We build handling equipment for press shops and machine shops, and our customers need to move dies, stock and machine parts between bays where no rails can be laid.
Please design a trackless, battery-driven flat transfer cart that we can build to order, 60 a year.

1. Payload 3,000 kg. Its centre may lie up to 300 mm fore or aft and 150 mm to either side of the deck's middle.
2. Loads measure up to 2.6 x 1.3 m and must not overhang the deck. The deck stands 800 mm high, level with the benches, and keeps that within 10 mm, empty or loaded.
3. At most 3.4 m long and 1.8 m wide over everything. It must turn fully round, loaded, inside a 5.5 m circle.
4. Floors are old concrete indoors, with slopes of 2% and one wheel's footing up to 15 mm out of plane with the rest. Every wheel must keep its load. Expect dust and oil mist at 5 to 40 °C.
5. At least 20 m/min loaded, driven by one person who walks alongside with no hand on the cart. A failed control link must not strand it, and a dead cart must be towable.
6. 2.5 hours of loaded travel per charge, from the sites' 48 V, 25 A lead-acid chargers. Ventilation to EN 62485-3.
7. The battery must come out without a crane or lifting by hand. Sites have pallet trucks with forks 550 mm wide overall, rising from 85 to 200 mm.
8. Stop within 250 mm from full speed, and hold on the slope without power. Stop controls within reach on both long sides; stop function PL d to EN ISO 13849-1.
9. Warn people nearby, and detect an obstacle 1.5 m ahead on the centre line in both directions, as an aid to the driver.
10. A crane lifts the empty cart for delivery; limit 2,500 kg.
11. We weld and paint heavy plate. Nothing longer than 1.3 m fits our milling machine, and two fitters assemble each cart.

**Design reasoning**

**Turning inside 5.5 m**

The turning circle decides the layout. A steered axle with 45° of lock and a 1,700 mm wheelbase turns about a point 1,700 mm beside the middle of the fixed axle. The far deck corner then sweeps √(2,300² + 2,450²) = 3,360 mm, a 6.7 m circle. Two drive wheels at different speeds can spin the cart about the middle of their own axle, with no steering gear. The axle stands 800 mm behind the middle, so the far corner sweeps a radius of 2.41 m, a circle of 4.8 m.

The deck is one 3,000 x 1,500 mm plate, a stock sheet size, so it needs no seam. The battery takes the middle, where a pallet truck can reach it from the side. Drives stand behind it and casters in front.

**Keeping every wheel loaded**

Four rigid supports fail on this floor. Following 15 mm over 880 mm would twist the two box girders by 0.017 rad, which takes more than 40 kN m (2GJθ/L). The weight on a pair of wheels offers less than 20 kN m, so a wheel would lift.

Sprung drive wheels fail on deck height. An empty cart puts 5.5 kN on each drive wheel, so a spring that still presses after 15 mm of travel is softer than 370 N/mm. The payload adds about 7 kN, and the deck would sink 19 mm.

So both casters stand on a rocker and the cart rests on three points. The rocker's stops are 12 mm under the girders, which gives 1.43° and about 11 mm up or down at each kingpin. The price is that the drive wheels alone resist a load set to one side.

**Wheel loads**

The cart is estimated at 2,040 kg, so it weighs 49.4 kN loaded. The casters' 120 mm trail shifts their contact with direction, so both directions count. With the load 300 mm aft and 150 mm aside, a drive wheel bears at most 20.8 kN. With it 300 mm forward, the lighter one keeps 5.9 kN and each caster bears 14.8 kN, or one of them about 17 kN in a spin. The drive tyres are rated 2,500 kg (24.5 kN) and the casters 3,200 kg.

**Torque to travel and to spin**

Rolling at 2.5%, a 2% slope and 0.15 m/s² need 5,040 x (9.81 x 0.045 + 0.15) = 2,980 N, or 224 N m per wheel. Each motor gives 9.5 N m. Through 57:1 at 85% that is 460 N m, or 690 at peak. Speed is 1,500 / 57 x π x 0.3 = 24.8 m/min.

Spinning is harder. Swivelling a loaded caster from rest is estimated at 115 N m. Over its trail that is 960 N, and two casters 1.7 m from the axle ask 3.3 kN m before tyre scrub. With the load 300 mm forward the estimate is 4.6 kN m. The drives give 690 / 0.15 x 1.08 = 5.0 kN m at peak. This is why the casters have twin wheels, which roll round the kingpin, and why the tyres are crowned.

**A drive that needs no machined frame**

An overhung wheel would put 20.8 kN x 92 mm = 1.9 kN m into a 50 mm journal, 155 MPa. Between two bearings the same load gives 0.95 kN m, about 83 MPa beside the keyway. So the wheel runs between two 22210 spherical roller bearings, and the reducer hangs on the shaft's inner end and carries no vehicle load. A 250 mm torque arm with a rubber bush holds it.

The frame will not fit the mill. Both housings are therefore doweled and bolted to a loose 24 mm sole whose seats are milled in one set-up. The sole goes under the welded pedestal with four M16 bolts, and the bearings tolerate small tilt.

Wheel centres and housings are sand-cast ductile iron, with 1.5° draft on cores and outsides and 3 mm of stock. Shafts are 42CrMo4, turned and ground.

**Frame and rocker**

Girders are 120 x 200 x 10 mm tube. The payload set halfway between axle and pin gives 29.4 x 1.7 / 4 = 12.5 kN m, about 25 MPa in the two. At this volume the body is cut plate, sawn sections and fillet welds: S355 for deck, lugs and tow eyes, S235 for the rest.

The rocker is a 100 x 150 x 10 mm tube. A caster swung outward loads it with at most 14.8 kN x 0.56 m, about 51 MPa. Its boss is bored after welding; at 1,130 mm over the caster pads it fits the mill. The trail also tips the rocker along the cart, so one bronze bush takes about 50 kN, or 20 MPa on 50 x 50 mm. The clevis plates are drilled in line in the frame.

**A battery that leaves on a pallet truck**

Eight sealed 6 V, 180 Ah blocks give 8.6 kWh and suit the chargers, once these are set for sealed cells. Their tray hangs by angle bearers in two channel rails, and the 550 mm forks pass below the rails, under its floor. The truck lifts the flat pan 15 mm and draws it out; the rails would end the lift at 25 mm. The user removes eight hatch screws, a plug and two bolts. Gas leaves through girder holes of 78 cm² and skirt slots of 85 cm², against 67 cm² required.

**Stopping and control**

The driver carries a radio transmitter, and a panel socket takes its back-up cable. Each motor has a spring-applied 15 N m brake, 855 N m at the wheel. Together they give 11.4 kN, or 2.3 m/s², and stop the cart in 38 mm if the tyres grip. A lockable hand release on each allows towing.

Five stop buttons and the receiver break both channels of a PL e safety relay. It cuts the contactor, the controllers' torque and the brakes without software. The brakes slightly exceed the reducers' 820 N m rating, which the gear supplier has yet to accept; otherwise weaker brakes must be fitted.

**Cables**

Two ducts under the cross members carry power and signal leads, with rubber plugs at the mouths. A trunk runs to a junction box at each end. No cable runs to the rocker or a caster; the door's leads must flex.

**Building and servicing**

The body is welded deck down, then blasted and painted. Each drive is built on the bench and bolted under its pedestal, and the gearmotor slides on after it. The rocker follows with its casters, then the control box, end fittings and controllers, and the battery last. The controllers are reached through a hatch in the rear plate.

**Check against the brief**

1. Payload and its offsets: met on wheel loads, 5.9 to 20.8 kN per drive wheel on the level. A 2% cross slope shifts less than 1 kN with a load 1 m high. With such a load forward, a full stop takes about 4 kN more off each drive wheel (12.6 kN x 1 m / 1.58 m / 2) and leaves the lighter one about 1 kN on that slope; the buyer must name the tallest load, and this be worked out for it.
2. Deck: met on size and its 800 mm height. Change under load comes from the polyurethane treads; to be tested.
3. Envelope: met, 3.13 m over the tow eyes and 1.62 m over the lugs. The circle is met at 4.8 m. Starting a spin with the load forward leaves only 8% of peak torque, and with the load aside as well the lighter drive wheel needs a friction of about 0.7; to be tested. On oil, at 0.3, it slips: missed there, so the control board must start spins from a rolling arc, which isn't programmed yet and for which the circle leaves almost 0.7 m; the grip this needs is to be measured.
4. Floor: 15 mm is met for drive wheels and casters by the rocker's 22 mm across the kingpins. The two wheels of a caster share a rigid axle, so on a sharp edge one of them may carry that caster alone; missed there. They need a rocking axle; a caster so built for this load and height has to be found. The slope is met, with 224 of 460 N m per wheel. Motors are IP54 and controllers IP65; box sealing and controller heat behind the closed hatch are to be tested. Mats, pads, pole caps, plugs and grommets are drawn in EPDM, which oil swells, and must change to NBR.
5. Speed: met, 24.8 m/min. Back-up control: met. Towing: met. The brakes release by hand, and since a strap can't hold the unbraked cart back, each end has an eye for a rigid bar, welded under the deck's edge, clear of hatch and sensor. Its 20 mm plate bears 10 kN, over three times the 2,980 N that starts the loaded cart up the slope, at 13 MPa beside the hole.
6. Travel: on the level, 1,240 N x 0.41 m/s is 0.5 kW at the wheels. With losses and controls about 0.8 kW leaves the pack, or 2 of its 8.6 kWh, so 2.5 hours is met with wide reserve. Continuous full motor power would empty the pack sooner, as lead-acid cells give less than 180 Ah at 71 A. Ventilation: met with 78 cm² at the narrowest against 67, if the sites' chargers can be set for sealed cells; that has to be asked.
7. Battery exchange: met. Forks at 85 mm enter under the tray's floor at 145 mm and lift it to 160 mm, within their 200 mm.
8. Stopping distance: about 120 mm with 0.2 s of delay, or about 200 mm if the tyres slide on oil at a friction of 0.3; to be tested. Holding: met, 74 N m needed per wheel. Stop buttons on both sides: met. Four sit 690 mm up, on the far side above the junction boxes; below these, at 538 mm, they would miss the 0.6 m that EN ISO 13850 advises. The one on the control box, 348 mm up, is an extra, and the driver's transmitter has a stop key as well. PL d for the whole chain: to be validated.
9. Strobes with buzzers at both ends: met. Detection at 1.5 m: met by the sensors' 2 m reach for an object in the beam, to be tested on dark ones. Each has a single beam 678 mm up and misses low or off-centre objects. Low ones on the centre line count as missed, so each end needs a second, lower sensor. Its place round the rear hatch is still to be worked out, and so is the way for its cable, as all six glands of each junction box are taken.
10. Mass: met by estimate, 2,040 kg. The lug holes lie only 18 mm outside the deck edge, so slings must hang from a spreader. Even two lugs alone would bear 10 kN each, 9 MPa in shear above the hole.
11. Shop limits: met for milling, as the longest piece for the mill is the 1,130 mm rocker. With its casters it weighs over 150 kg and needs a lifting table; whether two fitters suffice is for the first build to show.

Two more limits remain. The reducers hang 60 mm above the floor, lower than the skirts. A full stop at 0.26 g may slide a die on smooth feet, so such loads need a mat or lashing. Lighter loads are stopped harder. The four lifting lugs take the lashings, with a sleeve where a strap bends over the deck's edge. Brakes and rolling resistance slow the loaded cart with 12.6 kN; a 3,000 kg load takes 7.5 kN of that, a lighter one less. Two straps at 45° to both deck and travel then pull with 7.5 kN each, which bends a lug at 23 MPa even if it all acts along the cart. The model that follows has neither the casters' rocking axles nor the lower sensors, and both hold up its release, as do its EPDM parts.

design.py (build123d, millimetres) builds the pieces and their assembly, and ends with product, the parts list, where each made piece names the folder of its shop programs. Its other words: bodies: what moves as one, the first standing still; joins: how the copies of a body hold; joints: a tree, each at 0 in the pose drawn; stops: copies that meet at the end of a range; loops: pins that close a linkage; couples: gears, screws, belts and cables; rolls: how it runs on the floor; cables: drawn only; order: each copy with the way it comes from, and how far; show: about six seconds of the product at work; along: threaded on before the wire is fixed; carries: the load of its use; yearly: how many are made in a year; spec: the ratings, loads, sizes and flows of such a product; drives: what moves each axis; tools: tool points with their payload; unit: two parts of one bought reducer or screw. Part 1 of 4:

FILE: design.py
"""Trackless electric transfer cart, 3 t: two geared drive wheels, two twin-wheel casters on a rocker, 48 V battery on a lift-out tray."""

import math

from build123d import *


# ---------------------------------------------------------------- body
deck_l, deck_w, deck_h, deck_t, deck_r = 3000, 1500, 800, 10, 20
overhang = 20
under = deck_h - deck_t
body_l, body_w = deck_l - 2 * overhang, deck_w - 2 * overhang
skirt_t, skirt_low, skirt_end, taper_l = 6, 85, 230, 510
opening_w, opening_low, opening_top = 510, 215, 640
lug_x, lug_t, lug_top, lug_low = 990, 20, 740, 552
lug_nose, lug_nose_r, lug_toe = 92, 22, 10
lug_hole, lug_hole_at = 34, (38, 694)
lug_tail_low, lug_play = 615, 1  # the tail runs through the skirt to the girder
tow_eye_w, tow_eye_t, tow_eye_at, tow_eye_hole = 60, 20, 55, 22  # the hole's place is counted outward from the end plate

# Frame under the deck
girder_w, girder_h, girder_wall, girder_r, girder_y = 120, 200, 10, 20, 440
girder_l = body_l - 2 * skirt_t
girder_low = under - girder_h
girder_out = girder_y + girder_w / 2
girder_vent = 10
gas_hole, gas_hole_z, gas_hole_xs = 50, 742, (-155, -85, 85, 155)  # the battery's gas leaves through the girders' webs
member_h, member_flange, member_wall = 160, 80, 10
member_l = 2 * girder_y - girder_w
member_z = under - member_h / 2
middle_member_x, drive_member_x, end_member_x = 275, -825, 1265
trunk_y, grommet_hole = 330, 22
mount_pitch = (180, 80)  # M6 pattern of the junction boxes and the heat plate
outrigger_t, outrigger_low, outrigger_toe, snipe = 8, 260, 40, 20
outrigger_xs = (380, 560, 1380)
sill_leg, sill_wall, sill_l = 40, 4, 540
hanger_leg, hanger_wall, hanger_low, hanger_top, hanger_play = 50, 5, 250, 740, 2
clip_room, clip_wall, clip_pitch, loom_clip_y = (30, 10), 1.5, 24, 120  # the pitch runs from a clip's middle to its screw

# Cable ducts, with a rubber plug in each mouth
duct_w, duct_h, duct_wall, duct_plug_t = 80, 120, 3, 8
rear_duct_l, rear_duct_at = 960, (-720, -320)
duct_l, cross_duct_at = 560, (middle_member_x - member_flange / 2, 50)
# Each cable's place in its duct, across and up from the middle, and its diameter
rear_ways = {"left brake": (-22, 0, 6), "left drive": (0, 0, 8), "right drive": (22, 0, 8),
             "minus": (-22, -38, 10), "plus": (0, -38, 10), "right brake": (22, -38, 6)}
cross_ways = {"plus": (-11, 10, 10), "minus": (11, 10, 10), "charge minus": (-22, -16, 6), "charge plus": (0, -16, 6), "charge pilot": (22, -16, 6),
              "antenna": (-11, -40, 6), "back-up": (11, -40, 7)}

# Battery hatch and gas outlets in the far skirt, and the controllers' hatch in the rear plate
hatchway_w, hatchway_top, hatchway_r, hatch_lap, hatch_t = 660, 610, 50, 30, 3
rear_hatchway_low = 290
hand_slot, hand_slot_pitch, hand_slot_z = (120, 32), 400, 400
gas_slot, gas_slot_pitch, gas_slot_z = (110, 20), 140, 765  # 85 cm2 in all; EN 62485-3 asks for 67

# ---------------------------------------------------------------- drive wheels
wheel_d, wheel_w, band_d, rim_d = 300, 100, 256, 240
tread_crown = 5  # keeps the patch narrow, so that the cart turns on the spot under full load
rim_press = 0.35
band_bore = rim_d + rim_press - 0.1  # the band is sold at 240 and drawn stretched onto its seat
tyre_ring_bore, tyre_ring_t, tyre_ring_pcd, tyre_ring_tap, tyre_ring_drill = 200, 6, 220, 17, 22
axle_z = wheel_d / 2
rim_flange_d, rim_flange_w = 250, 8
hub_back, hub_front = -wheel_w / 2 - rim_flange_w, wheel_w / 2
hub_middle = (hub_back + hub_front) / 2
rim_inside, wheel_web, wheel_fillet, pocket_draft = 196, 20, 8, 2.5
wheel_boss_d, wheel_core_d = 104, 45
cast_stock, cast_draft = 3, 1.5

# ---------------------------------------------------------------- drives
# Places along a drive shaft are counted outward from the middle of its wheel.
drive_x, track = -800, 1080
motor_torque, motor_rpm, ratio, efficiency, overload = 9.5, 1500, 57, 0.85, 1.5
roller_bore, roller_d, roller_w = 50, 90, 23  # spherical roller bearing 22210
seal_bore, seal_d, seal_w = 60, 80, 8  # lip seal DIN 3760
housing_at, housing_w, housing_body_w = 90, 50, 40
housing_r, housing_boss_r, housing_h, boss_fillet = 70, 66, 75, 2.5
foot_l, foot_t, foot_seat_t, foot_seat_d, foot_fillet = 280, 29, 27, 34, 8
housing_bolt_x, housing_dowel_x, dowel_d, dowel_l = 95, 124, 10, 36
dowel_pilot, dowel_drill, dowel_lead_in = 9.8, 19.5, 1
housing_shoulder, seal_shoulder, seal_shoulder_d = -10, -23, 74
housing_core_d = 70
bearing_float = 0.6  # the outer bearing slides, the inner one locates
cover_d, cover_t, cover_pcd, cover_play = 130, 10, 110, 0.1
cover_tap, cover_drill = 18, 22
nipple_thread, nipple_core, nipple_angle = 10, 9, 135  # M10 x 1
valve_angle, valve_seat, valve_seat_d, valve_tap, valve_drill, valve_way = 225, 67, 12, 8, 11, 3.5  # M6; spent grease leaves here
bearing_in = housing_at + housing_shoulder
reducer_at, reducer_w, hollow_l, hollow_d, hollow_bore = -249, 164, 180, 55, 40
hollow_out, hollow_in = reducer_at + hollow_l / 2, reducer_at - hollow_l / 2
wheel_bore, collar_d, collar_w, slip = 55, 68, 6, 0.02
bearing_press, seat_press = 0.01, 0.03  # k6 journals; m6 and N7 seats
rubber_press = 0.3
shaft_in, shaft_out = hollow_in + 5, 120
shaft_nut_at = bearing_in + bearing_float + roller_w
relief_w, relief_deep = 4.15, 1.25
end_tap, end_drill, end_washer_d, end_washer_t, lock_washer_t = 32, 42, 55, 8, 3.4
wheel_key = dict(w=16, h=10, l=100, sunk=6, at=-5)  # DIN 6885 A
reducer_key = dict(w=12, h=8, l=140, sunk=5, at=reducer_at)
key_room = 0.3
spacer_bore = roller_bore + 0.1
reducer_pilot_d, reducer_pcd, reducer_nose_r, reducer_tap = 95, 125, 90, 24
motor_lift, motor_face = 20, 185
motor_flange_d, motor_pcd, motor_spigot_d, motor_shaft_d, motor_flange_t = 200, 165, 130, 24, 12  # IEC 90 B5
motor_d, motor_l, cowl_d, cowl_end = 132, 210, 150, 352
arm_l, arm_t, arm_ring_r, arm_eye_r = 250, 15, 80, 36
arm_at = reducer_at + reducer_w / 2
bush_d, bush_l, bush_sleeve_l = 40, 28, 35
arm_eye = bush_d - 0.08
sole_l, sole_w, sole_stock, sole_t = 410, 280, 25, 24
sole_window, sole_seat_w, sole_clamp_pitch = (280, 128), 63, (390, 60)
sole_z = axle_z + housing_h
sole_bolt_pitch = (370, 2 * housing_at)
pedestal_t, pedestal_side_l, pedestal_side_at, pedestal_window = 20, 260, 110, (250, sole_window[1])
pedestal_z = sole_z + sole_t + pedestal_t
anchor_l = -(pedestal_side_at + pedestal_t) - (arm_at + arm_t / 2 + bush_sleeve_l / 2)

# ---------------------------------------------------------------- casters
# Two wheels side by side roll round the kingpin, so that a loaded caster swivels from rest.
caster_x, caster_h, trail = 900, 330, 120
caster_d, caster_rim_d, caster_w, caster_crown, caster_twin = 250, 210, 70, 3, 39
plate_l, plate_w, plate_t, plate_pitch = 200, 250, 16, (150, 200)
race_d, race_low, head_d, head_low, crown_t, kingpin_d = 150, -30, 170, -58, 14, 50
fork_half, fork_t, cheek_r, cheek_top, axle_d = 2 * caster_twin, 16, 38, (-130, 55), 35
caster_drop = caster_d / 2 - caster_h
pad_l, pad_t = 240, 20

# Both casters stand on a rocker, so that the cart rests on three points and its drive wheels keep their load on an uneven floor.
beam_w, beam_h, beam_wall, beam_l = 100, 150, 10, 1120
beam_low = caster_h + pad_t
beam_top = beam_low + beam_h
pivot_z, pivot_d, pivot_play, pivot_float = 550, 50, 0.1, 1
pivot_boss_d, pivot_boss_l, pivot_boss_bore = 90, 140, 60
pivot_bush_l, pivot_flange_d, pivot_flange_t, pivot_bush_press = 50, 75, 5, 0.05
gusset_t, gusset_w, gusset_r, gusset_lap = 12, 300, 62, 30  # the lap leaves room for the seam on the beam's side
gusset_play = 1  # the unturned boss passes both cut holes and lies on their lower edges while it is welded
clevis_t, clevis_w, clevis_r, clevis_top = 20, 300, 55, 765
clevis_out = pivot_boss_l / 2 + pivot_flange_t + pivot_float + clevis_t
keeper_l, keeper_w, keeper_t, keeper_pitch, keeper_at, keeper_play = 120, 30, 8, 80, 17, 0.3  # axle holder after DIN 15058
pin_low, pin_high = -clevis_out - 2, clevis_out + keeper_t + 10
rocker_stop_y, rocker_stop_t, rocker_stop_gap = 470, 20, 12
rocker_swing = round(math.degrees(math.asin(rocker_stop_gap / (rocker_stop_y + rocker_stop_t / 2))), 2)

# ---------------------------------------------------------------- battery
block_l, block_w, block_h, block_gap, block_play = 260, 180, 270, 12, 2
block_pitch = (block_l + block_gap, block_w + block_gap)
pole_at, pole_d, pole_h = 95, 24, 12
tray_z, pan_l, pan_w, pan_h, pan_t, mat_t = 145, 562, 850, 60, 5, 5
mat_size, grid_size, nub_r = (540, 764), (550, 776), 10
pan_drain = 12
block_z = tray_z + pan_t + mat_t
bar_x, bar_w, bar_h, bar_wall, bar_l, rod_y, rod_l = block_pitch[0] / 2, 40, 25, 3, 830, 397, 325
pole_z = block_z + block_h + pole_h
bar_z = block_z + block_h + mat_t
fuse_y, weld_nut_w, weld_nut_h = 300, 17, 8
# The tray hangs by its bearers in two channel rails. A pallet truck (forks 550 wide, 85 to 200 high) runs in between them, lifts it by its flat floor
# and draws it out; the rails' upper flanges end the lift before the battery meets anything.
bearer_leg, bearer_wall, bearer_l, bearer_mitre = 40, 5, 1140, 45
bearer_y = (bearer_l - pan_w) / 2
guide_h, guide_flange, guide_wall, guide_l, guide_y, guide_play = 40, 40, 5, 1180, 125, 2
guide_out, guide_low = pan_l / 2 + bearer_wall + guide_play + guide_flange, tray_z + pan_h - bearer_wall - guide_wall
tray_lift, tray_stop_t, tray_stop_h = 15, 8, guide_low - tray_z
tray_lock_x, tray_lock_y, tray_lock_hole, tray_lock_access = 305, 665, 14, 22
post_w, post_wall = 50, 5
post_l = girder_low - tray_z
plug_w, plug_t, plug_l, plug_nose, plug_pitch = 46.5, 20.7, 63.5, 23, 20.6  # SB120 connector, pulled toward the hatch
plug_x, plug_screw_at, plug_clamp_l = cross_duct_at[0], 25, 20
plug_screws = [(k * plug_pitch / 2, -plug_screw_at) for k in (-1, 1)]

# ---------------------------------------------------------------- control box
sheet_t, bend_r = 2, 2
box_w, box_h, box_z, box_recess = 500, 400, 437, 3
panel_t, gasket_t, gasket_gap = 5, 2.3, 1.6  # washers set the gasket's squeeze
box_depth = body_w / 2 - box_recess - girder_out - hanger_wall - panel_t
box_window = (430, 340)
door_w, door_h, door_gap = 462, 362, 2.5
door_depth = 14
hinge_in, hinge_deep, hinge_pin, hinge_play, hinge_boss_d, hinge_washer_t = 9, 8.5, 5, 0.3, 13, 1
hinge_x = hinge_in - door_w / 2
hinge_boss_l = (box_h - door_h) / 2 - sheet_t - hinge_washer_t
door_swing = 105
# A slotted stay ends the door's swing; its pivots are counted along the door and inward from the hinge
stay_door, stay_box, stay_w, stay_t, stay_slot = (100, 25), (262, 32), 16, 3, 7.3
stay_tab_w, stay_tab_t, shoulder_d, shoulder_l = 70, 8, 7, 4
lip_w, lip_h, seal_frame_deep = 422, 334, 20
foam_t, foam_w, foam_squeeze = 5, 12, 1.8
lip_deep = seal_frame_deep - sheet_t - foam_t + foam_squeeze
device_hole = 22.5  # IEC 60947-5-1 panel hole
columns, rows = (-120, -5, 90), (90, -13, -89)
isolator_at, meter_at, pilot_at = [(x, rows[0]) for x in columns]
knob_at, key_at, selector_at = [(x, rows[1]) for x in columns]
door_stop_at = (columns[1], rows[2])
isolator_hole, isolator_pitch, meter_hole = 25, 48, 52.5
legend_l, legend_h, legend_t, legend_rows = 40, 20, 0.5, (39, -50, -132)
latch_at, latch_hole, latch_peg, latch_peg_at = (192, -25), 19.5, 5, 45
cam_reach, cam_w, cam_t, cam_square = 36, 18, 3, 8
cam_ramp = (7, 2.2)
cam_deep = seal_frame_deep + sheet_t + 0.2

# Back panel, seen from the door
hanger_screws = [(x, y) for x in (-230, 230) for y in (-150, 125)]
panel_screws = [(x, y) for x in (-120, 120) for y in (-184, 184)]
gland_pitch, gland_rows, gland_hole, gland_out = 52, (123, 85), 20.5, 28  # staggered, so that a 24 mm spanner swings round each
glands = [((k - (count - 1) / 2) * gland_pitch, y) for y, count in zip(gland_rows, (8, 7)) for k in range(count)]
plus_at, minus_at, stud_block_pitch, stud_pitch, stud_top = (-194, 2), (-150, 2), 110, 60, 42
contactor_at, contactor_pitch, contactor_top = (-80, 15), 64, 88
rail_at, rail_l, rail_pitch, rail_h = (-65, -118), 280, 264, 7.5  # top-hat rail EN 60715, 35 x 7.5
converter_x, breaker_xs, terminals_x, safety_x = -160, (-120, -100, -80), -20, 45  # the fuses: control, precharge, charging
receiver_at, receiver_pitch = (155, -120), 96
ear_t = 3
board_l, board_w, board_t, board_at, board_lift = 200, 110, 1.6, (110, 5), 7
board_holes = [(x, y) for x in (-94, 0, 94) for y in (-49, 49)]
# Polarised 3.81 headers on the board: the middle of each, and its number of pins. No two have the same, so that plugs can't be exchanged.
headers = {"charge": (92, 28, 2), "supply": (-76, -47, 3), "right brake": (-92, 30, 4), "left brake": (-92, 4, 5), "contactor": (-92, -24, 6),
           "receiver": (74, -47, 7), "rear trunk": (-22, 47, 8), "front trunk": (70, 47, 9), "right drive": (27, 47, 10), "left drive": (-65, 47, 11),
           "door": (-34, -47, 12), "safety": (31, -47, 13)}
panel_taps = ([(x, y + k * stud_block_pitch / 2) for x, y in (plus_at, minus_at) for k in (-1, 1)]
              + [(x + k * pitch / 2, y) for (x, y), pitch in ((contactor_at, contactor_pitch), (receiver_at, receiver_pitch)) for k in (-1, 1)])
rail_taps = [(rail_at[0] + k * rail_pitch / 2, rail_at[1]) for k in (-1, 1)]

# Motor controllers on their plate behind the rear hatch
heat_w, heat_low, heat_top, heat_t = 540, 405, 772, 8
controller_y, controller_z, controller_pitch = 130, 530, (160, 110)
controller_l, controller_w, controller_h, lid_t, lid_pitch = 140, 122, 82, 3, (124, 106)
stud_y, stud_h, socket_gauge = 24, 66, 35
run_z, run_clip_xs, drop_z, brake_drop_x = 618, (-200, 40, 220), 425, 250  # where the cables are clipped to the plate

# ---------------------------------------------------------------- stops, sensors, lamps
# The far side and the far end carry the same lugs, stops, sensor and lamps
pocket_x, pocket_z, pocket_flange_w, pocket_w, pocket_deep, pocket_pitch = 1240, 690, 124, 100, 32, 110
pocket_window, pocket_window_r = 104, 8
corner_gap = 0.2
hood_w, hood_h, hood_deep, hood_top, hood_span = 68, 64, 65, 710, 108
hood_pitch = (94, 42)
hood_flange_h = hood_h - 2 * sheet_t - bend_r
hood_z = hood_top - hood_h / 2
hood_screws = [(x * hood_pitch[0] / 2, (hood_flange_h - hood_h) / 2 + y * hood_pitch[1] / 2) for x in (-1, 1) for y in (-1, 1)]
sensor_w, sensor_h, sensor_back, sensor_front, sensor_lead = 18, 50, 8, 58, -12
sensor_screws = (22, 48)
bracket_foot, bracket_h, bracket_screw_x, bracket_pitch = 22, 44, -24, 28
lamp_y, lamp_z, lamp_w, lamp_h, lamp_pitch, lamp_base_t, lamp_deep = 510, 508, 56, 88, 96, 6, 42
lamp_catch, sounder_hole, sounder_pcd = (22, 7), 2.5, 20
lead_hole = 12
lamp_lead_run = 160  # a lamp's lead runs straight from the end plate until it has passed the last outrigger

# Charging socket, antenna, the transmitter's holder and its cable socket on the far side
socket_x, socket_z, socket_hole, socket_pitch = 440, 538, 46, 54
antenna_x, antenna_z, antenna_hole = 505, 690, 12.5
holder_x, holder_z, holder_pitch = -470, 500, 96

# A junction box is let into the far skirt below each stop, with its lid outside
junction_z, junction_l, junction_h, junction_deep, junction_pitch, junction_gland = 538, 150, 110, 60, 48, 20

# Clearance holes, tap drills and washers of the screws
clear = {3: 3.2, 4: 4.5, 5: 5.5, 6: 6.6, 8: 9, 10: 11, 12: 13.5, 16: 17.5}
core = {4: 3.3, 5: 4.2, 6: 5, 8: 6.8, 10: 8.5, 12: 10.2, 16: 14}
washer_t = {6: gasket_gap, 10: 2, 16: 3}
clinch_hole, standoff_hole = 8.7, 4.2
LOW, HIGH = (Align.CENTER, Align.CENTER, Align.MIN), (Align.CENTER, Align.CENTER, Align.MAX)


# ================================================================ sketches and patterns that several pieces share
def grid(x_pitch, y_pitch):
    return [(x * x_pitch / 2, y * y_pitch / 2) for x in (-1, 1) for y in (-1, 1)]


def circle_of(pcd, count=4, start=45):
    return [(pcd / 2 * math.cos(a := math.radians(start + 360 * k / count)), pcd / 2 * math.sin(a)) for k in range(count)]


def broken(corners):
    """Corners (diameter, z) or (diameter, z, chamfer) as points (radius, z)."""
    points = [Vector(c[0] / 2, c[1]) for c in corners]
    out = []
    for k, corner in enumerate(corners):
        here = points[k]
        if len(corner) == 2:
            out.append(here)
        else:
            out += [here + (other - here).normalized() * corner[2] for other in (points[k - 1], points[(k + 1) % len(points)])]
    return [(p.X, p.Y) for p in out]


def half_section(corners):
    """The half section of a round piece, to be revolved about z."""
    with BuildSketch(Plane.XZ) as sketch:
        with BuildLine():
            Polyline(*broken(corners), close=True)
        make_face()
    return sketch.sketch


def ring(bore, outside, low, high, edge=0.5):
    return [(bore, low, edge), (outside, low, edge), (outside, high, edge), (bore, high, edge)]


def turned(corners):
    with BuildPart() as piece:
        revolve(half_section(corners), Axis.Z)
    return piece.part


def drill_point(d):
    return d / 2 / math.tan(math.radians(59))


def blind_thread(size, tapped, drilled):
    """The room of a blind tapped hole, from z = 0 down."""
    return turned([(0, 0), (size, 0), (size, -tapped), (core[size], -tapped), (core[size], -drilled), (0, -drilled - drill_point(core[size]))])


def tangent(point, centre, radius, side):
    """Where a straight edge from the point meets the circle."""
    away = Vector(point) - Vector(centre)
    touch = Vector(centre) + away.normalized().rotate(Axis.Z, side * math.degrees(math.acos(radius / away.length))) * radius
    return touch.X, touch.Y


def u_section(plane, width, height, thick, radius):
    """A bent U that stands on its back."""
    with BuildSketch(plane) as sketch:
        with Locations((0, height)):
            RectangleRounded(width, 2 * height, radius + thick)
            RectangleRounded(width - 2 * thick, 2 * (height - thick), radius, mode=Mode.SUBTRACT)
            Rectangle(width, height, align=(Align.CENTER, Align.MIN), mode=Mode.SUBTRACT)
    return sketch.sketch


def l_section(plane, along, up, thick, radius):
    """A bent L with its outer corner at the origin."""
    with BuildSketch(plane) as sketch:
        with Locations((along, up)):
            RectangleRounded(2 * along, 2 * up, radius + thick)
            RectangleRounded(2 * (along - thick), 2 * (up - thick), radius, mode=Mode.SUBTRACT)
        Rectangle(along, up, align=Align.MIN, mode=Mode.INTERSECT)
    return sketch.sketch


def pan(length, width, height, thick, radius):
    """A sheet with four sides folded up and nearly closed at the corners."""
    zone = radius + thick
    with BuildPart() as piece:
        extrude(u_section(Plane.XZ, length, height, thick, radius), width / 2 - zone, both=True)
        extrude(u_section(Plane.YZ, width, height, thick, radius), length / 2 - zone, both=True)
        with BuildSketch(Plane.XY.offset(zone + thick / 2)):
            with GridLocations(length - thick, 0, 2, 1):
                Rectangle(thick, width - 2 * (thick + corner_gap))
            with GridLocations(0, width - thick, 1, 2):
                Rectangle(length - 2 * (thick + corner_gap), thick)
        extrude(amount=height - zone - thick / 2)
    return piece.part


def angle_section(leg, wall):
    with BuildSketch() as sketch:
        Polygon((0, 0), (leg, 0), (leg, wall), (wall, wall), (wall, leg), (0, leg), align=None)
    return sketch.sketch


def channel_section(height, flange, wall):
    """Its back lies on y = 0."""
    with BuildSketch() as sketch:
        Rectangle(height, flange, align=(Align.CENTER, Align.MIN))
        with Locations((0, wall)):
            Rectangle(height - 2 * wall, flange, align=(Align.CENTER, Align.MIN), mode=Mode.SUBTRACT)
    return sketch.sketch


def tube_section(width, height, wall, radius):
    with BuildSketch() as sketch:
        RectangleRounded(width, height, radius)
        RectangleRounded(width - 2 * wall, height - 2 * wall, radius - wall, mode=Mode.SUBTRACT)
    return sketch.sketch


# ================================================================ welded body
def make_deck():
    with BuildPart() as deck:
        with BuildSketch():
            RectangleRounded(deck_l, deck_w, deck_r)
        extrude(amount=deck_t)
    return deck.part


pocket_taps = [(side * pocket_x + x, pocket_z + y) for side in (-1, 1) for x, y in grid(pocket_pitch, pocket_pitch)]
# Seen from outside, the far skirt's x runs toward the rear.
socket_taps = [(x - socket_x, socket_z + y) for x, y in grid(socket_pitch, socket_pitch)]
holder_taps = [(k * holder_pitch / 2 - holder_x, holder_z) for k in (-1, 1)]
hatch_screws = ([(k * (hatchway_w + hatch_lap) / 2, z) for k in (-1, 1) for z in (130, 360, 590)]
                + [(k * 115, hatchway_top + hatch_lap / 2) for k in (-1, 1)])
rear_hatch_screws = [(x * (hatchway_w + hatch_lap) / 2, z) for x in (-1, -1 / 3, 1 / 3, 1) for z in (rear_hatchway_low - hatch_lap / 2, hatchway_top + hatch_lap / 2)]
junction_taps = [(side * pocket_x + x, junction_z + y) for side in (-1, 1) for x, y in grid(*mount_pitch)]
end_taps = ([(x, hood_z + y) for x, y in hood_screws] + [(bracket_screw_x, hood_z + k * bracket_pitch / 2) for k in (-1, 1)]
            + [(x, lamp_z + y) for x, y in grid(2 * lamp_y, lamp_pitch)])
end_leads = [(-lamp_y, lamp_z), (0, hood_z + sensor_lead), (lamp_y, lamp_z)]


def skirt_outline():
    """What both skirts share; y is the height above the floor."""
    end, knee = body_l / 2, body_l / 2 - taper_l
    with BuildSketch() as sketch:
        Polygon((-end, under), (-end, skirt_end), (-knee, skirt_low), (knee, skirt_low), (end, skirt_end), (end, under), align=None)
        with Locations((-pocket_x, pocket_z), (pocket_x, pocket_z)):
            RectangleRounded(pocket_window, pocket_window, pocket_window_r, mode=Mode.SUBTRACT)
        with Locations(*[(x, (lug_top + lug_tail_low) / 2) for x in (-lug_x, lug_x)]):
            Rectangle(lug_t + 2 * lug_play, lug_top - lug_tail_low + 2 * lug_play, mode=Mode.SUBTRACT)
        with Locations(*pocket_taps):
            Circle(4 / 2, mode=Mode.SUBTRACT)
    return sketch.sketch


def make_control_skirt():
    with BuildPart() as skirt:
        with BuildSketch():
            add(skirt_outline())
            with Locations((0, (opening_low + opening_top) / 2)):
                Rectangle(opening_w, opening_top - opening_low, mode=Mode.SUBTRACT)
        extrude(amount=skirt_t)
    return skirt.part


def make_far_skirt():
    with BuildPart() as skirt:
        with BuildSketch():
            add(skirt_outline())
            RectangleRounded(hatchway_w, 2 * hatchway_top, hatchway_r, mode=Mode.SUBTRACT)
            with Locations((0, gas_slot_z)), GridLocations(gas_slot_pitch, 0, 4, 1):
                SlotOverall(*gas_slot, mode=Mode.SUBTRACT)
            with Locations((-pocket_x, junction_z), (pocket_x, junction_z)):
                RectangleRounded(junction_l + 2, junction_h + 2, 4, mode=Mode.SUBTRACT)
            for spots, d in (([(-socket_x, socket_z)], socket_hole), ([(-antenna_x, socket_z)], gland_hole), ([(-antenna_x, antenna_z)], antenna_hole),
                             (socket_taps + holder_taps, 4), (hatch_screws + junction_taps, 6)):
                with Locations(*spots):
                    Circle(d / 2, mode=Mode.SUBTRACT)
        extrude(amount=skirt_t)
    return skirt.part


def make_battery_hatch():
    with BuildPart() as hatch:
        with BuildSketch():
            with Locations((0, skirt_low)):
                RectangleRounded(hatchway_w + 2 * hatch_lap, hatchway_top + hatch_lap - skirt_low, 10, align=(Align.CENTER, Align.MIN))
            with Locations((0, hand_slot_z)), GridLocations(hand_slot_pitch, 0, 2, 1):
                SlotOverall(*hand_slot, mode=Mode.SUBTRACT)
            with Locations(*hatch_screws):
                Circle(clear[6] / 2, mode=Mode.SUBTRACT)
        extrude(amount=hatch_t)
    return hatch.part


def make_end_plate():
    with BuildPart() as plate:
        with BuildSketch():
            with Locations((0, (under + skirt_end) / 2)):
                Rectangle(body_w - 2 * skirt_t, under - skirt_end)
            with Locations(*end_leads):
                Circle(lead_hole / 2, mode=Mode.SUBTRACT)
            with Locations(*end_taps):
                Circle(4 / 2, mode=Mode.SUBTRACT)
        extrude(amount=skirt_t)
    return plate.part


def make_rear_plate():
    with BuildPart() as plate:
        add(make_end_plate())
        with BuildSketch():
            with Locations((0, rear_hatchway_low)):
                RectangleRounded(hatchway_w, hatchway_top - rear_hatchway_low, hatchway_r, align=(Align.CENTER, Align.MIN))
            with Locations(*rear_hatch_screws):
                Circle(6 / 2)
        extrude(amount=skirt_t, mode=Mode.SUBTRACT)
    return plate.part


def make_rear_hatch():
    with BuildPart() as hatch:
        with BuildSketch():
            with Locations((0, rear_hatchway_low - hatch_lap)):
                RectangleRounded(hatchway_w + 2 * hatch_lap, hatchway_top - rear_hatchway_low + 2 * hatch_lap, 10, align=(Align.CENTER, Align.MIN))
            with Locations(*rear_hatch_screws):
                Circle(clear[6] / 2, mode=Mode.SUBTRACT)
        extrude(amount=hatch_t)
    return hatch.part


def make_lifting_lug():
    """x runs outward from the skirt's face."""
    tail = girder_out - body_w / 2
    with BuildPart() as lug:
        with BuildSketch() as outline:
            Polygon((tail, lug_top), (tail, lug_tail_low), (0, lug_tail_low), (0, lug_low), (lug_toe, lug_low), (lug_nose, lug_top), align=None)
            fillet(outline.vertices().sort_by(Axis.X)[-1], lug_nose_r)
            fillet(outline.vertices().group_by(Axis.Y)[0].sort_by(Axis.X)[-1], lug_toe)
            with Locations(lug_hole_at):
                Circle(lug_hole / 2, mode=Mode.SUBTRACT)
        extrude(amount=lug_t)
    return lug.part


def make_tow_eye():
    """It lies under the deck's edge and takes the pin of a rigid bar; x runs outward from the end plate."""
    with BuildPart() as eye:
        with BuildSketch():
            Rectangle(tow_eye_at, tow_eye_w, align=(Align.MIN, Align.CENTER))
            with Locations((tow_eye_at, 0)):
                Circle(tow_eye_w / 2)
                Circle(tow_eye_hole / 2, mode=Mode.SUBTRACT)
        extrude(amount=tow_eye_t)
    return eye.part


clip_xs = (-pocket_x, socket_x, antenna_x, pocket_x)
girder_vents = (-600, 600)
plug_taps = [plug_x + x for x, y in plug_screws]
gas_hole_up = gas_hole_z - girder_low - girder_h / 2


def make_girder():
    """Its length lies along z and its height along y."""
    with BuildPart() as girder:
        extrude(tube_section(girder_w, girder_h, girder_wall, girder_r), girder_l / 2, both=True)
        underside = Plane((0, -girder_h / 2, 0), x_dir=(0, 0, 1), z_dir=(0, -1, 0))
        with Locations(underside):
            with Locations(*[(x + clip_pitch, 0) for x in clip_xs]):
                Hole(5 / 2, 2 * girder_wall)
            with Locations(*[(x, 0) for x in girder_vents]):
                Hole(girder_vent / 2, 2 * girder_wall)
            with Locations(*[(x, 0) for x in plug_taps]):
                Hole(4 / 2, 2 * girder_wall)
        with Locations(Plane.YZ), Locations(*[(gas_hole_up, x) for x in gas_hole_xs]):
            Hole(gas_hole / 2, girder_w)
    return girder.part


def make_cross_member():
    with BuildPart() as member:
        extrude(channel_section(member_h, member_flange, member_wall), member_l / 2, both=True)
        with Locations(Plane.XZ), Locations((0, -trunk_y), (0, trunk_y)):
            Hole(grommet_hole / 2, 2 * member_wall)
    return member.part


loom_clip_gauge = end_member_x - pocket_x + clip_pitch


def make_mounting_member():
    """Its back takes the heat plate, and its lower flange, toward -x, the cable clips."""
    with BuildPart() as member:
        extrude(channel_section(member_h, member_flange, member_wall), member_l / 2, both=True)
        with Locations(Plane.XZ), Locations(*grid(mount_pitch[1], mount_pitch[0])):
            Hole(6 / 2, 2 * member_wall)
        with Locations(Plane.YZ.offset(-member_h / 2)), Locations((loom_clip_gauge, -loom_clip_y), (loom_clip_gauge, loom_clip_y)):
            Hole(5 / 2, 2 * member_wall)
    return member.part


def make_outrigger():
    """x runs outward from the girder's web."""
    span = body_w / 2 - skirt_t - girder_out
    with BuildPart() as gusset:
        with BuildSketch():
            Polygon((0, under - snipe), (0, girder_low + girder_r), (span - outrigger_toe, outrigger_low), (span, outrigger_low),
                    (span, under - snipe), (span - snipe, under), (snipe, under), align=None)
        extrude(amount=outrigger_t)
    return gusset.part


def make_sill():
    with BuildPart() as sill:
        extrude(angle_section(sill_leg, sill_wall), sill_l / 2, both=True)
    return sill.part


hanger_gauge = box_w / 2 + hanger_play + hanger_wall - hanger_screws[-1][0]
hanger_holes = [box_z + y - hanger_low for x, y in hanger_screws[:2]]


def make_box_hanger():
    """Both legs are drilled, so that one piece serves left and right."""
    with BuildPart() as hanger:
        extrude(angle_section(hanger_leg, hanger_wall), hanger_top - hanger_low)
        for leg in (Plane.XZ, Plane.YZ):
            with BuildSketch(leg):
                with Locations(*[(hanger_gauge, z) for z in hanger_holes]):
                    Circle(clear[6] / 2)
            extrude(amount=hanger_wall, both=True, mode=Mode.SUBTRACT)
    return hanger.part


def make_pedestal_web():
    """x runs outward from the wheel's middle; the notch takes the girder."""
    half, notch, low = sole_w / 2, girder_out - track / 2, pedestal_z
    with BuildPart() as web:
        with BuildSketch():
            Polygon((-half, low), (half, low), (half, under), (notch + snipe, under), (notch, under - snipe),
                    (notch, girder_low), (-half, girder_low), align=None)
        extrude(amount=pedestal_t)
    return web.part


def make_pedestal_side():
    with BuildPart() as side:
        with BuildSketch():
            with Locations((0, (pedestal_z + girder_low) / 2)):
                Rectangle(pedestal_side_l, girder_low - pedestal_z)
            with Locations((0, axle_z + arm_l)):
                Circle(16 / 2, mode=Mode.SUBTRACT)
        extrude(amount=pedestal_t)
    return side.part


sole_taps, sole_dowels = grid(2 * housing_bolt_x, 2 * housing_at), grid(2 * housing_dowel_x, 2 * housing_at)
sole_clamps, sole_bolts = grid(*sole_clamp_pitch), grid(*sole_bolt_pitch)


def make_pedestal_foot():
    with BuildPart() as foot:
        with BuildSketch():
            RectangleRounded(sole_l, sole_w, 10)
            RectangleRounded(*pedestal_window, 20, mode=Mode.SUBTRACT)
        extrude(amount=pedestal_t)
        with Locations(*sole_bolts):
            Hole(clear[16] / 2)
    return foot.part


def sole_outline():
    with BuildSketch() as sketch:
        RectangleRounded(sole_l, sole_w, 10)
        RectangleRounded(*sole_window, 20, mode=Mode.SUBTRACT)
    return sketch.sketch


def make_pedestal_sole():
    """It carries both housings of a wheel on seats at z = 0, and is bolted under the pedestal's foot."""
    with BuildPart() as sole:
        with BuildSketch(Plane.XY.offset(sole_t)):
            add(sole_outline())
        extrude(amount=-sole_stock)
        with GridLocations(0, 2 * housing_at, 1, 2):
            Box(sole_l, sole_seat_w, sole_stock, align=HIGH, mode=Mode.SUBTRACT)
        with Locations(*sole_clamps):
            Hole(clear[6] / 2)
        with Locations(*sole_taps):
            Hole(16 / 2)
        with Locations(*sole_bolts):
            Hole(clear[16] / 2)
        with Locations(*sole_dowels):
            add(turned([(0, 0), (dowel_d - seat_press, 0), (dowel_d - seat_press, dowel_l / 2), (dowel_pilot, dowel_l / 2), (dowel_pilot, dowel_drill),
                        (0, dowel_drill + drill_point(dowel_pilot))]), mode=Mode.SUBTRACT)
    return sole.part


def make_battery_post():
    with BuildPart() as post:
        extrude(tube_section(post_w, post_w, post_wall, 2 * post_wall), post_l)
    return post.part


rail_locks = [(guide_out - tray_lock_x, k * (tray_lock_y - guide_y)) for k in (-1, 1)]


def make_tray_rail():
    """The tray's bolt drops through the upper flange, toward +x, into the lower. Both ends are alike, so that one piece serves on either side."""
    with BuildPart() as rail:
        extrude(channel_section(guide_h, guide_flange, guide_wall), guide_l / 2, both=True)
        for side, d in ((1, tray_lock_access), (-1, 10)):
            with Locations(Plane.YZ.offset(side * guide_h / 2)), Locations(*rail_locks):
                Hole(d / 2, 2 * guide_wall)
    return rail.part


def make_tray_stop():
    """Ties the inner posts together; the tray is pushed home against it."""
    with BuildPart() as stop:
        Box(tray_stop_t, tray_stop_h, 2 * guide_out)
    return stop.part


def duct(length):
    with BuildPart() as tube:
        extrude(tube_section(duct_w, duct_h, duct_wall, 2 * duct_wall), length / 2, both=True)
    return tube.part


def duct_plug(ways):
    """Holds each cable off the duct's cut edges and apart from the others."""
    with BuildPart() as plug:
        with BuildSketch():
            RectangleRounded(duct_w - 2 * duct_wall, duct_h - 2 * duct_wall, duct_wall)
            for x, y, d in ways.values():
                with Locations((x, y)):
                    Circle(d / 2, mode=Mode.SUBTRACT)
        extrude(amount=duct_plug_t)
    return plug.part


def make_cable_duct():
    return duct(duct_l)


def make_rear_duct():
    return duct(rear_duct_l)


def make_duct_plug():
    return duct_plug(cross_ways)


def make_rear_duct_plug():
    return duct_plug(rear_ways)


# ================================================================ caster rocker
caster_bolts = grid(*plate_pitch)
keeper_screws = [(k * keeper_pitch / 2, keeper_at + keeper_w / 2) for k in (-1, 1)]


def make_caster_pad():
    with BuildPart() as pad:
        with BuildSketch():
            RectangleRounded(pad_l, plate_w, 20)
        extrude(amount=pad_t)
        with Locations(*caster_bolts):
            Hole(clear[16] / 2)
    return pad.part


def make_rocker_beam():
    with BuildPart() as beam:
        extrude(tube_section(beam_w, beam_h, beam_wall, 2 * beam_wall), beam_l / 2, both=True)
    return beam.part


def eye_plate(width, root, shoulder, radius):
    """A plate that runs straight from its root to its shoulders and then tapers to an eye at the origin."""
    side = 1 if root < 0 else -1
    left, right = (-width / 2, shoulder), (width / 2, shoulder)
    with BuildSketch() as sketch:
        Circle(radius)
        corners = [left, (-width / 2, root), (width / 2, root), right, tangent(right, (0, 0), radius, side), tangent(left, (0, 0), radius, -side)]
        Polygon(*corners[::side], align=None)
    return sketch.sketch


def make_rocker_gusset():
    with BuildPart() as gusset:
        extrude(eye_plate(gusset_w, beam_low + gusset_lap - pivot_z, beam_top - gusset_lap - pivot_z, gusset_r), gusset_t)
        with Locations((0, gusset_play / 2)):
            Hole((pivot_boss_d + gusset_play) / 2)
    return gusset.part


rocker_boss_section = ring(pivot_boss_bore, pivot_boss_d, -pivot_boss_l / 2, pivot_boss_l / 2, 1)


def make_rocker_boss():
    return turned(rocker_boss_section)


def make_rocker_stop():
    """Meets the girder at the end of the rocker's swing."""
    with BuildPart() as stop:
        with BuildSketch():
            Rectangle(beam_w - 4 * beam_wall, girder_low - rocker_stop_gap - beam_top, align=(Align.CENTER, Align.MIN))
        extrude(amount=rocker_stop_t)
    return stop.part


def make_rocker_clevis():
    """Two of these, on the backs of two cross members, carry the pin."""
    with BuildPart() as clevis:
        extrude(eye_plate(clevis_w, clevis_top - pivot_z, under - member_h - pivot_z, clevis_r), clevis_t)
        Hole(pivot_d / 2)
        with Locations(*keeper_screws):
            Hole(10 / 2)
    return clevis.part


rocker_pin_section = [(0, pin_low), (pivot_d - pivot_play, pin_low, 2), (pivot_d - pivot_play, pin_high, 1), (0, pin_high)]


def make_rocker_pin():
    """The keeper lies in its slot, so that it neither turns nor walks."""
    with BuildPart() as pin:
        revolve(half_section(rocker_pin_section), Axis.Z)
        with Locations((0, keeper_at - keeper_play, clevis_out)):
            Box(pivot_d, pivot_d, keeper_t + keeper_play, align=(Align.CENTER, Align.MIN, Align.MIN), mode=Mode.SUBTRACT)
    return pin.part


def make_pin_keeper():
    with BuildPart() as keeper:
        with BuildSketch():
            with Locations((0, keeper_at)):
                RectangleRounded(keeper_l, keeper_w, 3, align=(Align.CENTER, Align.MIN))
            with Locations(*keeper_screws):
                Circle(clear[10] / 2, mode=Mode.SUBTRACT)
        extrude(amount=keeper_t)
    return keeper.part


# ================================================================ drive
def wheel_casting():
    """The wheel centre as it leaves the sand, parted through its web."""
    half = (hub_front - hub_back) / 2 + cast_stock
    lean, flare = half * math.tan(math.radians(cast_draft)), (half - wheel_web / 2) * math.tan(math.radians(pocket_draft))
    outside = rim_flange_d / 2 + cast_stock
    upper = [(outside, half), (rim_inside / 2 + flare, half), (rim_inside / 2, wheel_web / 2), (wheel_boss_d / 2, wheel_web / 2),
             (wheel_boss_d / 2 - flare, half), (wheel_core_d / 2 + lean, half)]
    corners = [(outside + lean, 0), *upper, (wheel_core_d / 2, 0), *[(r, -z) for r, z in reversed(upper)]]
    with BuildPart() as casting:
        with BuildSketch(Plane.XZ) as section:
            Polygon(*[(r, hub_middle + z) for r, z in corners], align=None)
            fillet([v for v in section.vertices() if abs(abs(v.Y - hub_middle) - wheel_web / 2) < 0.01], wheel_fillet)
        revolve(axis=Axis.Z)
    return casting.part


rim_section = [(rim_flange_d, hub_back, 1), (rim_flange_d, -wheel_w / 2, 0.5), (rim_d + rim_press, -wheel_w / 2), (rim_d + rim_press, hub_front, 2)]
drive_wheel_section = [(wheel_bore, hub_back, 1), *rim_section, (wheel_bore, hub_front, 1)]
wheel_keyway_to = wheel_bore / 2 + wheel_key["h"] - wheel_key["sunk"] + key_room
tyre_screws = circle_of(tyre_ring_pcd, 6, 0)


def make_drive_wheel():
    with BuildPart() as wheel:
        add(wheel_casting())
        revolve(half_section(drive_wheel_section), Axis.Z, mode=Mode.INTERSECT)
        with BuildSketch():
            Rectangle(wheel_keyway_to, wheel_key["w"], align=(Align.MIN, Align.CENTER))
        extrude(amount=wheel_w, both=True, mode=Mode.SUBTRACT)
        with Locations(Plane.XY.offset(hub_front)), Locations(*tyre_screws):
            add(blind_thread(8, tyre_ring_tap, tyre_ring_drill), mode=Mode.SUBTRACT)
    return wheel.part


def make_tyre_ring():
    """Keeps the tyre against the flange when the wheel is pushed sideways."""
    with BuildPart() as keeper:
        with BuildSketch():
            Circle(rim_flange_d / 2)
            Circle(tyre_ring_bore / 2, mode=Mode.SUBTRACT)
        extrude(amount=tyre_ring_t)
        with Locations(*tyre_screws):
            Hole(clear[8] / 2)
    return keeper.part


journal_d = roller_bore + bearing_press
shaft_relief = shaft_nut_at - 2
drive_shaft_section = [
    (0, shaft_in), (hollow_bore - slip, shaft_in, 1), (hollow_bore - slip, hollow_out + 2),
    (journal_d, hollow_out + 2, 1), (journal_d, -bearing_in), (seal_bore, -bearing_in, 1), (seal_bore, hub_back - collar_w),
    (collar_d, hub_back - collar_w, 0.5), (collar_d, hub_back, 0.5), (wheel_bore - slip, hub_back), (wheel_bore - slip, hub_front - 2, 1),
    (journal_d, hub_front - 2), (journal_d, shaft_relief), (roller_bore - 2 * relief_deep, shaft_relief),
    (roller_bore - 2 * relief_deep, shaft_relief + relief_w), (roller_bore, shaft_relief + relief_w), (roller_bore, shaft_out, 1.2), (0, shaft_out)]
keyways = [(wheel_key, wheel_bore), (reducer_key, hollow_bore)]


def make_drive_shaft():
    """The outer end is threaded M50 x 1.5 for the lock nut."""
    with BuildPart() as shaft:
        revolve(half_section(drive_shaft_section), Axis.Z)
        for key, seat in keyways:
            with BuildSketch(Plane.YZ.offset(seat / 2 - key["sunk"])):
                with Locations((0, key["at"])):
                    SlotOverall(key["l"], key["w"], rotation=90)
            extrude(amount=key["h"], mode=Mode.SUBTRACT)
        with Locations(Pos(0, 0, shaft_in) * Rot(180, 0, 0)):
            add(blind_thread(16, end_tap, end_drill), mode=Mode.SUBTRACT)
    return shaft.part


def housing_casting():
    """A bearing housing as it leaves the sand, parted across its bore; the foot lies toward +x."""
    foot_top, base, half = housing_h - foot_t, housing_h + cast_stock, housing_w / 2 + cast_stock
    with BuildSketch() as outline:
        Circle(housing_r)
        Rectangle(base, 2 * housing_r, align=(Align.MIN, Align.CENTER))
        with Locations((foot_top, 0)):
            Rectangle(base - foot_top, foot_l, align=(Align.MIN, Align.CENTER))
        fillet([v for v in outline.vertices() if abs(v.X - foot_top) < 0.01], foot_fillet)
    flare = half * math.tan(math.radians(cast_draft))
    with BuildPart() as casting:
        extrude(outline.sketch, housing_body_w / 2, taper=cast_draft)
        Cone(housing_boss_r + flare, housing_boss_r, half, align=LOW)
        step = casting.edges().filter_by(GeomType.CIRCLE).filter_by_position(Axis.Z, housing_body_w / 2 - 0.1, housing_body_w / 2 + 0.1)
        fillet(step.filter_by(lambda edge: edge.is_closed), boss_fillet)
        Cone(housing_core_d / 2, housing_core_d / 2 + flare, half, align=LOW, mode=Mode.SUBTRACT)
        mirror(about=Plane.XY)
    return casting.part


cover_screws = circle_of(cover_pcd, 4, 0)
nipple_seat = housing_r - 1.5
nipple_z, valve_z = housing_shoulder + roller_w / 2, (seal_shoulder + seal_w + housing_shoulder) / 2
NIPPLE_SEAT = Rot(0, 0, nipple_angle) * Plane.YZ.offset(nipple_seat).location * Pos(0, nipple_z)
VALVE_SEAT = Rot(0, 0, valve_angle) * Plane.YZ.offset(valve_seat).location * Pos(0, valve_z)


def make_bearing_housing():
    """The seal goes in from the bearing's side, against a shoulder. Grease enters at the bearing and leaves by a valve between bearing and seal."""
    face = housing_w / 2
    with BuildPart() as housing:
        add(housing_casting())
        Box(2 * housing_h, 2 * foot_l, housing_w, mode=Mode.INTERSECT)
        revolve(half_section([(0, -face), (seal_shoulder_d, -face), (seal_shoulder_d, seal_shoulder), (seal_d, seal_shoulder),
                              (seal_d, housing_shoulder - 1), (seal_d + 2, housing_shoulder), (roller_d, housing_shoulder),
                              (roller_d, face - 1), (roller_d + 2, face), (0, face)]), Axis.Z, mode=Mode.SUBTRACT)
        with Locations(Plane.XY.offset(face)), Locations(*cover_screws):
            add(blind_thread(8, cover_tap, cover_drill), mode=Mode.SUBTRACT)
        with Locations(Plane.YZ.offset(housing_h - foot_seat_t)):
            with Locations((-housing_bolt_x, 0), (housing_bolt_x, 0)):
                Hole(clear[16] / 2, foot_t)
                Cylinder(foot_seat_d / 2, foot_t - foot_seat_t + 1, align=HIGH, mode=Mode.SUBTRACT)
            with Locations((-housing_dowel_x, 0), (housing_dowel_x, 0)):
                Hole((dowel_d + seat_press) / 2, foot_t)
        with Locations(Plane.YZ.offset(housing_h)), Locations((-housing_dowel_x, 0), (housing_dowel_x, 0)):
            Cone(dowel_d / 2, dowel_d / 2 + dowel_lead_in, dowel_lead_in, align=HIGH, mode=Mode.SUBTRACT)
        with Locations(NIPPLE_SEAT):
            Cylinder(8, 5, align=LOW, mode=Mode.SUBTRACT)
            Cylinder(nipple_thread / 2, nipple_seat - seal_d / 2, align=HIGH, mode=Mode.SUBTRACT)
        with Locations(VALVE_SEAT):
            Cylinder(valve_seat_d / 2, 5, align=LOW, mode=Mode.SUBTRACT)
            add(blind_thread(6, valve_tap, valve_drill), mode=Mode.SUBTRACT)
            Cylinder(valve_way / 2, valve_seat - seal_d / 2 + 1, align=HIGH, mode=Mode.SUBTRACT)
    return housing.part


# Covers stand on z = 0, the housing's face.
cover_spigot = housing_w / 2 - housing_shoulder - roller_w
blind_spigot = cover_spigot - 2 * bearing_float
seal_floor = 3
seal_cover_section = [(seal_d, -cover_spigot, 0.5), (roller_d - cover_play, -cover_spigot, 0.5), (roller_d - cover_play, 0), (cover_d, 0, 0.5),
                      (cover_d, cover_t, 1), (seal_bore + 2, cover_t, 0.5), (seal_bore + 2, seal_floor), (seal_d, seal_floor)]
blind_cover_section = [(seal_d, -blind_spigot, 0.5), (roller_d - cover_play, -blind_spigot, 0.5), (roller_d - cover_play, 0), (cover_d, 0, 0.5),
                       (cover_d, cover_t, 1), (roller_d, cover_t), (roller_d, cover_t + 5, 2), (0, cover_t + 5), (0, cover_t - 2), (seal_d, cover_t - 2)]
cover_hole = clear[8]


def make_seal_cover():
    with BuildPart() as cover:
        revolve(half_section(seal_cover_section), Axis.Z)
        with Locations(*cover_screws):
            Hole(cover_hole / 2)
    return cover.part


def make_blind_cover():
    with BuildPart() as cover:
        revolve(half_section(blind_cover_section), Axis.Z)
        with Locations(*cover_screws):
            Hole(cover_hole / 2)
    return cover.part


wheel_spacer_l = bearing_in + bearing_float - hub_front
wheel_spacer_section = [(spacer_bore, 0, 1), (collar_d, 0, 0.5), (collar_d, 10, 0.5), (seal_bore, 10), (seal_bore, wheel_spacer_l, 1), (spacer_bore, wheel_spacer_l, 0.5)]
reducer_spacer_section = ring(spacer_bore, seal_bore, 0, -bearing_in - roller_w - hollow_out)
end_washer_section = ring(clear[16], end_washer_d, 0, end_washer_t)
anchor_spacer_section = ring(clear[16], 30, 0, anchor_l)


def make_wheel_spacer():
    return turned(wheel_spacer_section)


def make_reducer_spacer():
    return turned(reducer_spacer_section)


def make_end_washer():
    return turned(end_washer_section)


def make_anchor_spacer():
    return turned(anchor_spacer_section)


arm_screws = circle_of(reducer_pcd)


def make_torque_arm():
    lean = math.asin((arm_ring_r - arm_eye_r) / arm_l)
    nx, ny = math.sin(lean), math.cos(lean)
    with BuildPart() as arm:
        with BuildSketch():
            Polygon((arm_ring_r * nx, -arm_ring_r * ny), (arm_l + arm_eye_r * nx, -arm_eye_r * ny),
                    (arm_l + arm_eye_r * nx, arm_eye_r * ny), (arm_ring_r * nx, arm_ring_r * ny), align=None)
            Circle(arm_ring_r)
            Circle(reducer_pilot_d / 2 + 0.2, mode=Mode.SUBTRACT)
            with Locations((arm_l, 0)):
                Circle(arm_eye_r)
                Circle(arm_eye / 2, mode=Mode.SUBTRACT)
        extrude(amount=arm_t)
        with Locations(*arm_screws):
            Hole(clear[12] / 2)
    return arm.part


# ================================================================ battery tray
pan_drains, rods = [(0, -trunk_y), (0, trunk_y)], grid(2 * bar_x, 2 * rod_y)
blocks = [(e * block_pitch[0] / 2, (k - 1.5) * block_pitch[1]) for e in (-1, 1) for k in range(4)]


def make_tray_pan():
    with BuildPart() as tray:
        add(pan(pan_l, pan_w, pan_h, pan_t, pan_t))
        with Locations(*pan_drains):
            Hole(pan_drain / 2)
        with Locations(*rods):
            Hole(clear[10] / 2)
    return tray.part


def make_battery_mat():
    with BuildPart() as mat:
        with BuildSketch():
            RectangleRounded(*mat_size, 10)
            with Locations(*pan_drains):
                Circle(pan_drain / 2, mode=Mode.SUBTRACT)
        extrude(amount=mat_t)
    return mat.part

def make_battery_grid():
    """Keeps the blocks apart. Each window takes a block at its largest; its soft nubs centre one of any size."""
    with BuildSketch() as window:
        RectangleRounded(block_l + 2 * block_play, block_w + 2 * block_play, 8)
        with Locations(*grid(block_l + 2 * nub_r, block_w / 2), *grid(block_l / 2, block_w + 2 * nub_r)):
            Circle(nub_r, mode=Mode.SUBTRACT)
    with BuildPart() as spacer:
        with BuildSketch():
            RectangleRounded(*grid_size, 10)
            with Locations(*blocks):
                add(window.sketch, mode=Mode.SUBTRACT)
        extrude(amount=mat_t)
    return spacer.part


def make_clamp_pad():
    """Takes up the blocks' unequal heights."""
    with BuildPart() as pad:
        with BuildSketch():
            Rectangle(bar_w - 4 * bar_wall, mat_size[1])
        extrude(amount=mat_t)
    return pad.part


bearer_holes = [(tray_lock_x - pan_l / 2, k * (tray_lock_y - bearer_y)) for k in (-1, 1)]


def make_tray_bearer():
    """Its leg along x lies in the rail; the mitre leads it in. Both ends are alike, so that one piece serves on either side."""
    half, cut = bearer_l / 2, bearer_leg * math.tan(math.radians(bearer_mitre))
    with BuildPart() as bearer:
        extrude(angle_section(bearer_leg, bearer_wall), half, both=True)
        with BuildSketch(Plane.XZ):
            Polygon((0, -half), (bearer_leg, cut - half), (bearer_leg, half - cut), (0, half), align=None)
        extrude(amount=-bearer_leg, mode=Mode.INTERSECT)
        with Locations(Plane.XZ), Locations(*bearer_holes):
            Hole(tray_lock_hole / 2, 2 * bearer_wall)
    return bearer.part


fuse_taps = [fuse_y + k * stud_block_pitch / 2 for k in (-1, 1)]


def make_clamp_bar():
    """One of the two carries the main fuse, the other the clip for the plug's leads."""
    with BuildPart() as bar:
        extrude(tube_section(bar_w, bar_h, bar_wall, 2 * bar_wall), bar_l / 2, both=True)
        with Locations(Plane.XZ), Locations((0, -rod_y), (0, rod_y)):
            Hole(clear[10] / 2, bar_h)
        with Locations(Plane.XZ.offset(-bar_h / 2)), Locations(*[(0, -y) for y in fuse_taps]):
            Cylinder(5 / 2, 2 * bar_wall, align=LOW, mode=Mode.SUBTRACT)
    return bar.part


# ================================================================ control box
shell_h, shell_deep = box_h - 2 * sheet_t, box_depth - gasket_gap - sheet_t
panel_w = box_w - 2 * (sheet_t + bend_r)


def make_box_shell():
    """Back and sides; the back panel closes its window."""
    with BuildPart() as shell:
        extrude(u_section(Plane.XZ, box_w, shell_deep, sheet_t, bend_r), shell_h / 2, both=True)
        with BuildSketch():
            RectangleRounded(*box_window, 10)
            with Locations(*hanger_screws, *panel_screws):
                Circle(clinch_hole / 2)
        extrude(amount=sheet_t, mode=Mode.SUBTRACT)
    return shell.part


def make_box_cap():
    """Top and bottom; y runs back from the front."""
    with BuildPart() as cap:
        with BuildSketch() as outline:
            Rectangle(box_w, shell_deep, align=(Align.CENTER, Align.MIN))
            fillet(outline.vertices().group_by(Axis.Y)[-1], bend_r + sheet_t)
            with Locations((hinge_x, hinge_deep - sheet_t)):
                Circle(clear[5] / 2, mode=Mode.SUBTRACT)
        extrude(amount=sheet_t)
    return cap.part


def make_box_front():
    with BuildPart() as front:
        with BuildSketch():
            Rectangle(box_w, box_h)
            Rectangle(door_w + 2 * door_gap, door_h + 2 * door_gap, mode=Mode.SUBTRACT)
        extrude(amount=sheet_t)
    return front.part


def make_seal_frame():
    with BuildPart() as frame:
        with BuildSketch():
            Rectangle(box_w - 2 * sheet_t, shell_h)
            RectangleRounded(lip_w - 2 * sheet_t, lip_h - 2 * sheet_t, bend_r, mode=Mode.SUBTRACT)
        extrude(amount=sheet_t)
    return frame.part


def make_seal_lip():
    """Two of these make the rim that the door's seal closes on."""
    with BuildPart() as lip:
        extrude(l_section(Plane.XY, lip_w, lip_h - sheet_t, sheet_t, bend_r), lip_deep)
    return lip.part


hinge_boss_section = ring(hinge_pin - seat_press, hinge_boss_d, 0, hinge_boss_l, 0.3)


def make_hinge_boss():
    return turned(hinge_boss_section)


door_holes = [(isolator_at, isolator_hole), (meter_at, meter_hole), (latch_at, latch_hole), ((latch_at[0], latch_at[1] + latch_peg_at), latch_peg + 0.2),
              *[((isolator_at[0] + k * isolator_pitch / 2, isolator_at[1]), clear[5]) for k in (-1, 1)],
              *[(at, device_hole) for at in (pilot_at, knob_at, key_at, selector_at, door_stop_at)]]


def make_door():
    """It lies on its face, so that y runs down the door."""
    with BuildPart() as door:
        add(pan(door_w, door_h, door_depth, sheet_t, bend_r))
        for (x, y), d in door_holes:
            with Locations((x, -y)):
                Hole(d / 2, 2 * sheet_t)
        with Locations(Plane.XZ), Locations((hinge_x, hinge_deep)):
            Hole((hinge_pin + hinge_play) / 2, door_h)
    return door.part


stay_shut = Vector(stay_box) - Vector(stay_door)
stay_open = Vector(stay_box) - Vector(stay_door).rotate(Axis.Z, -door_swing)
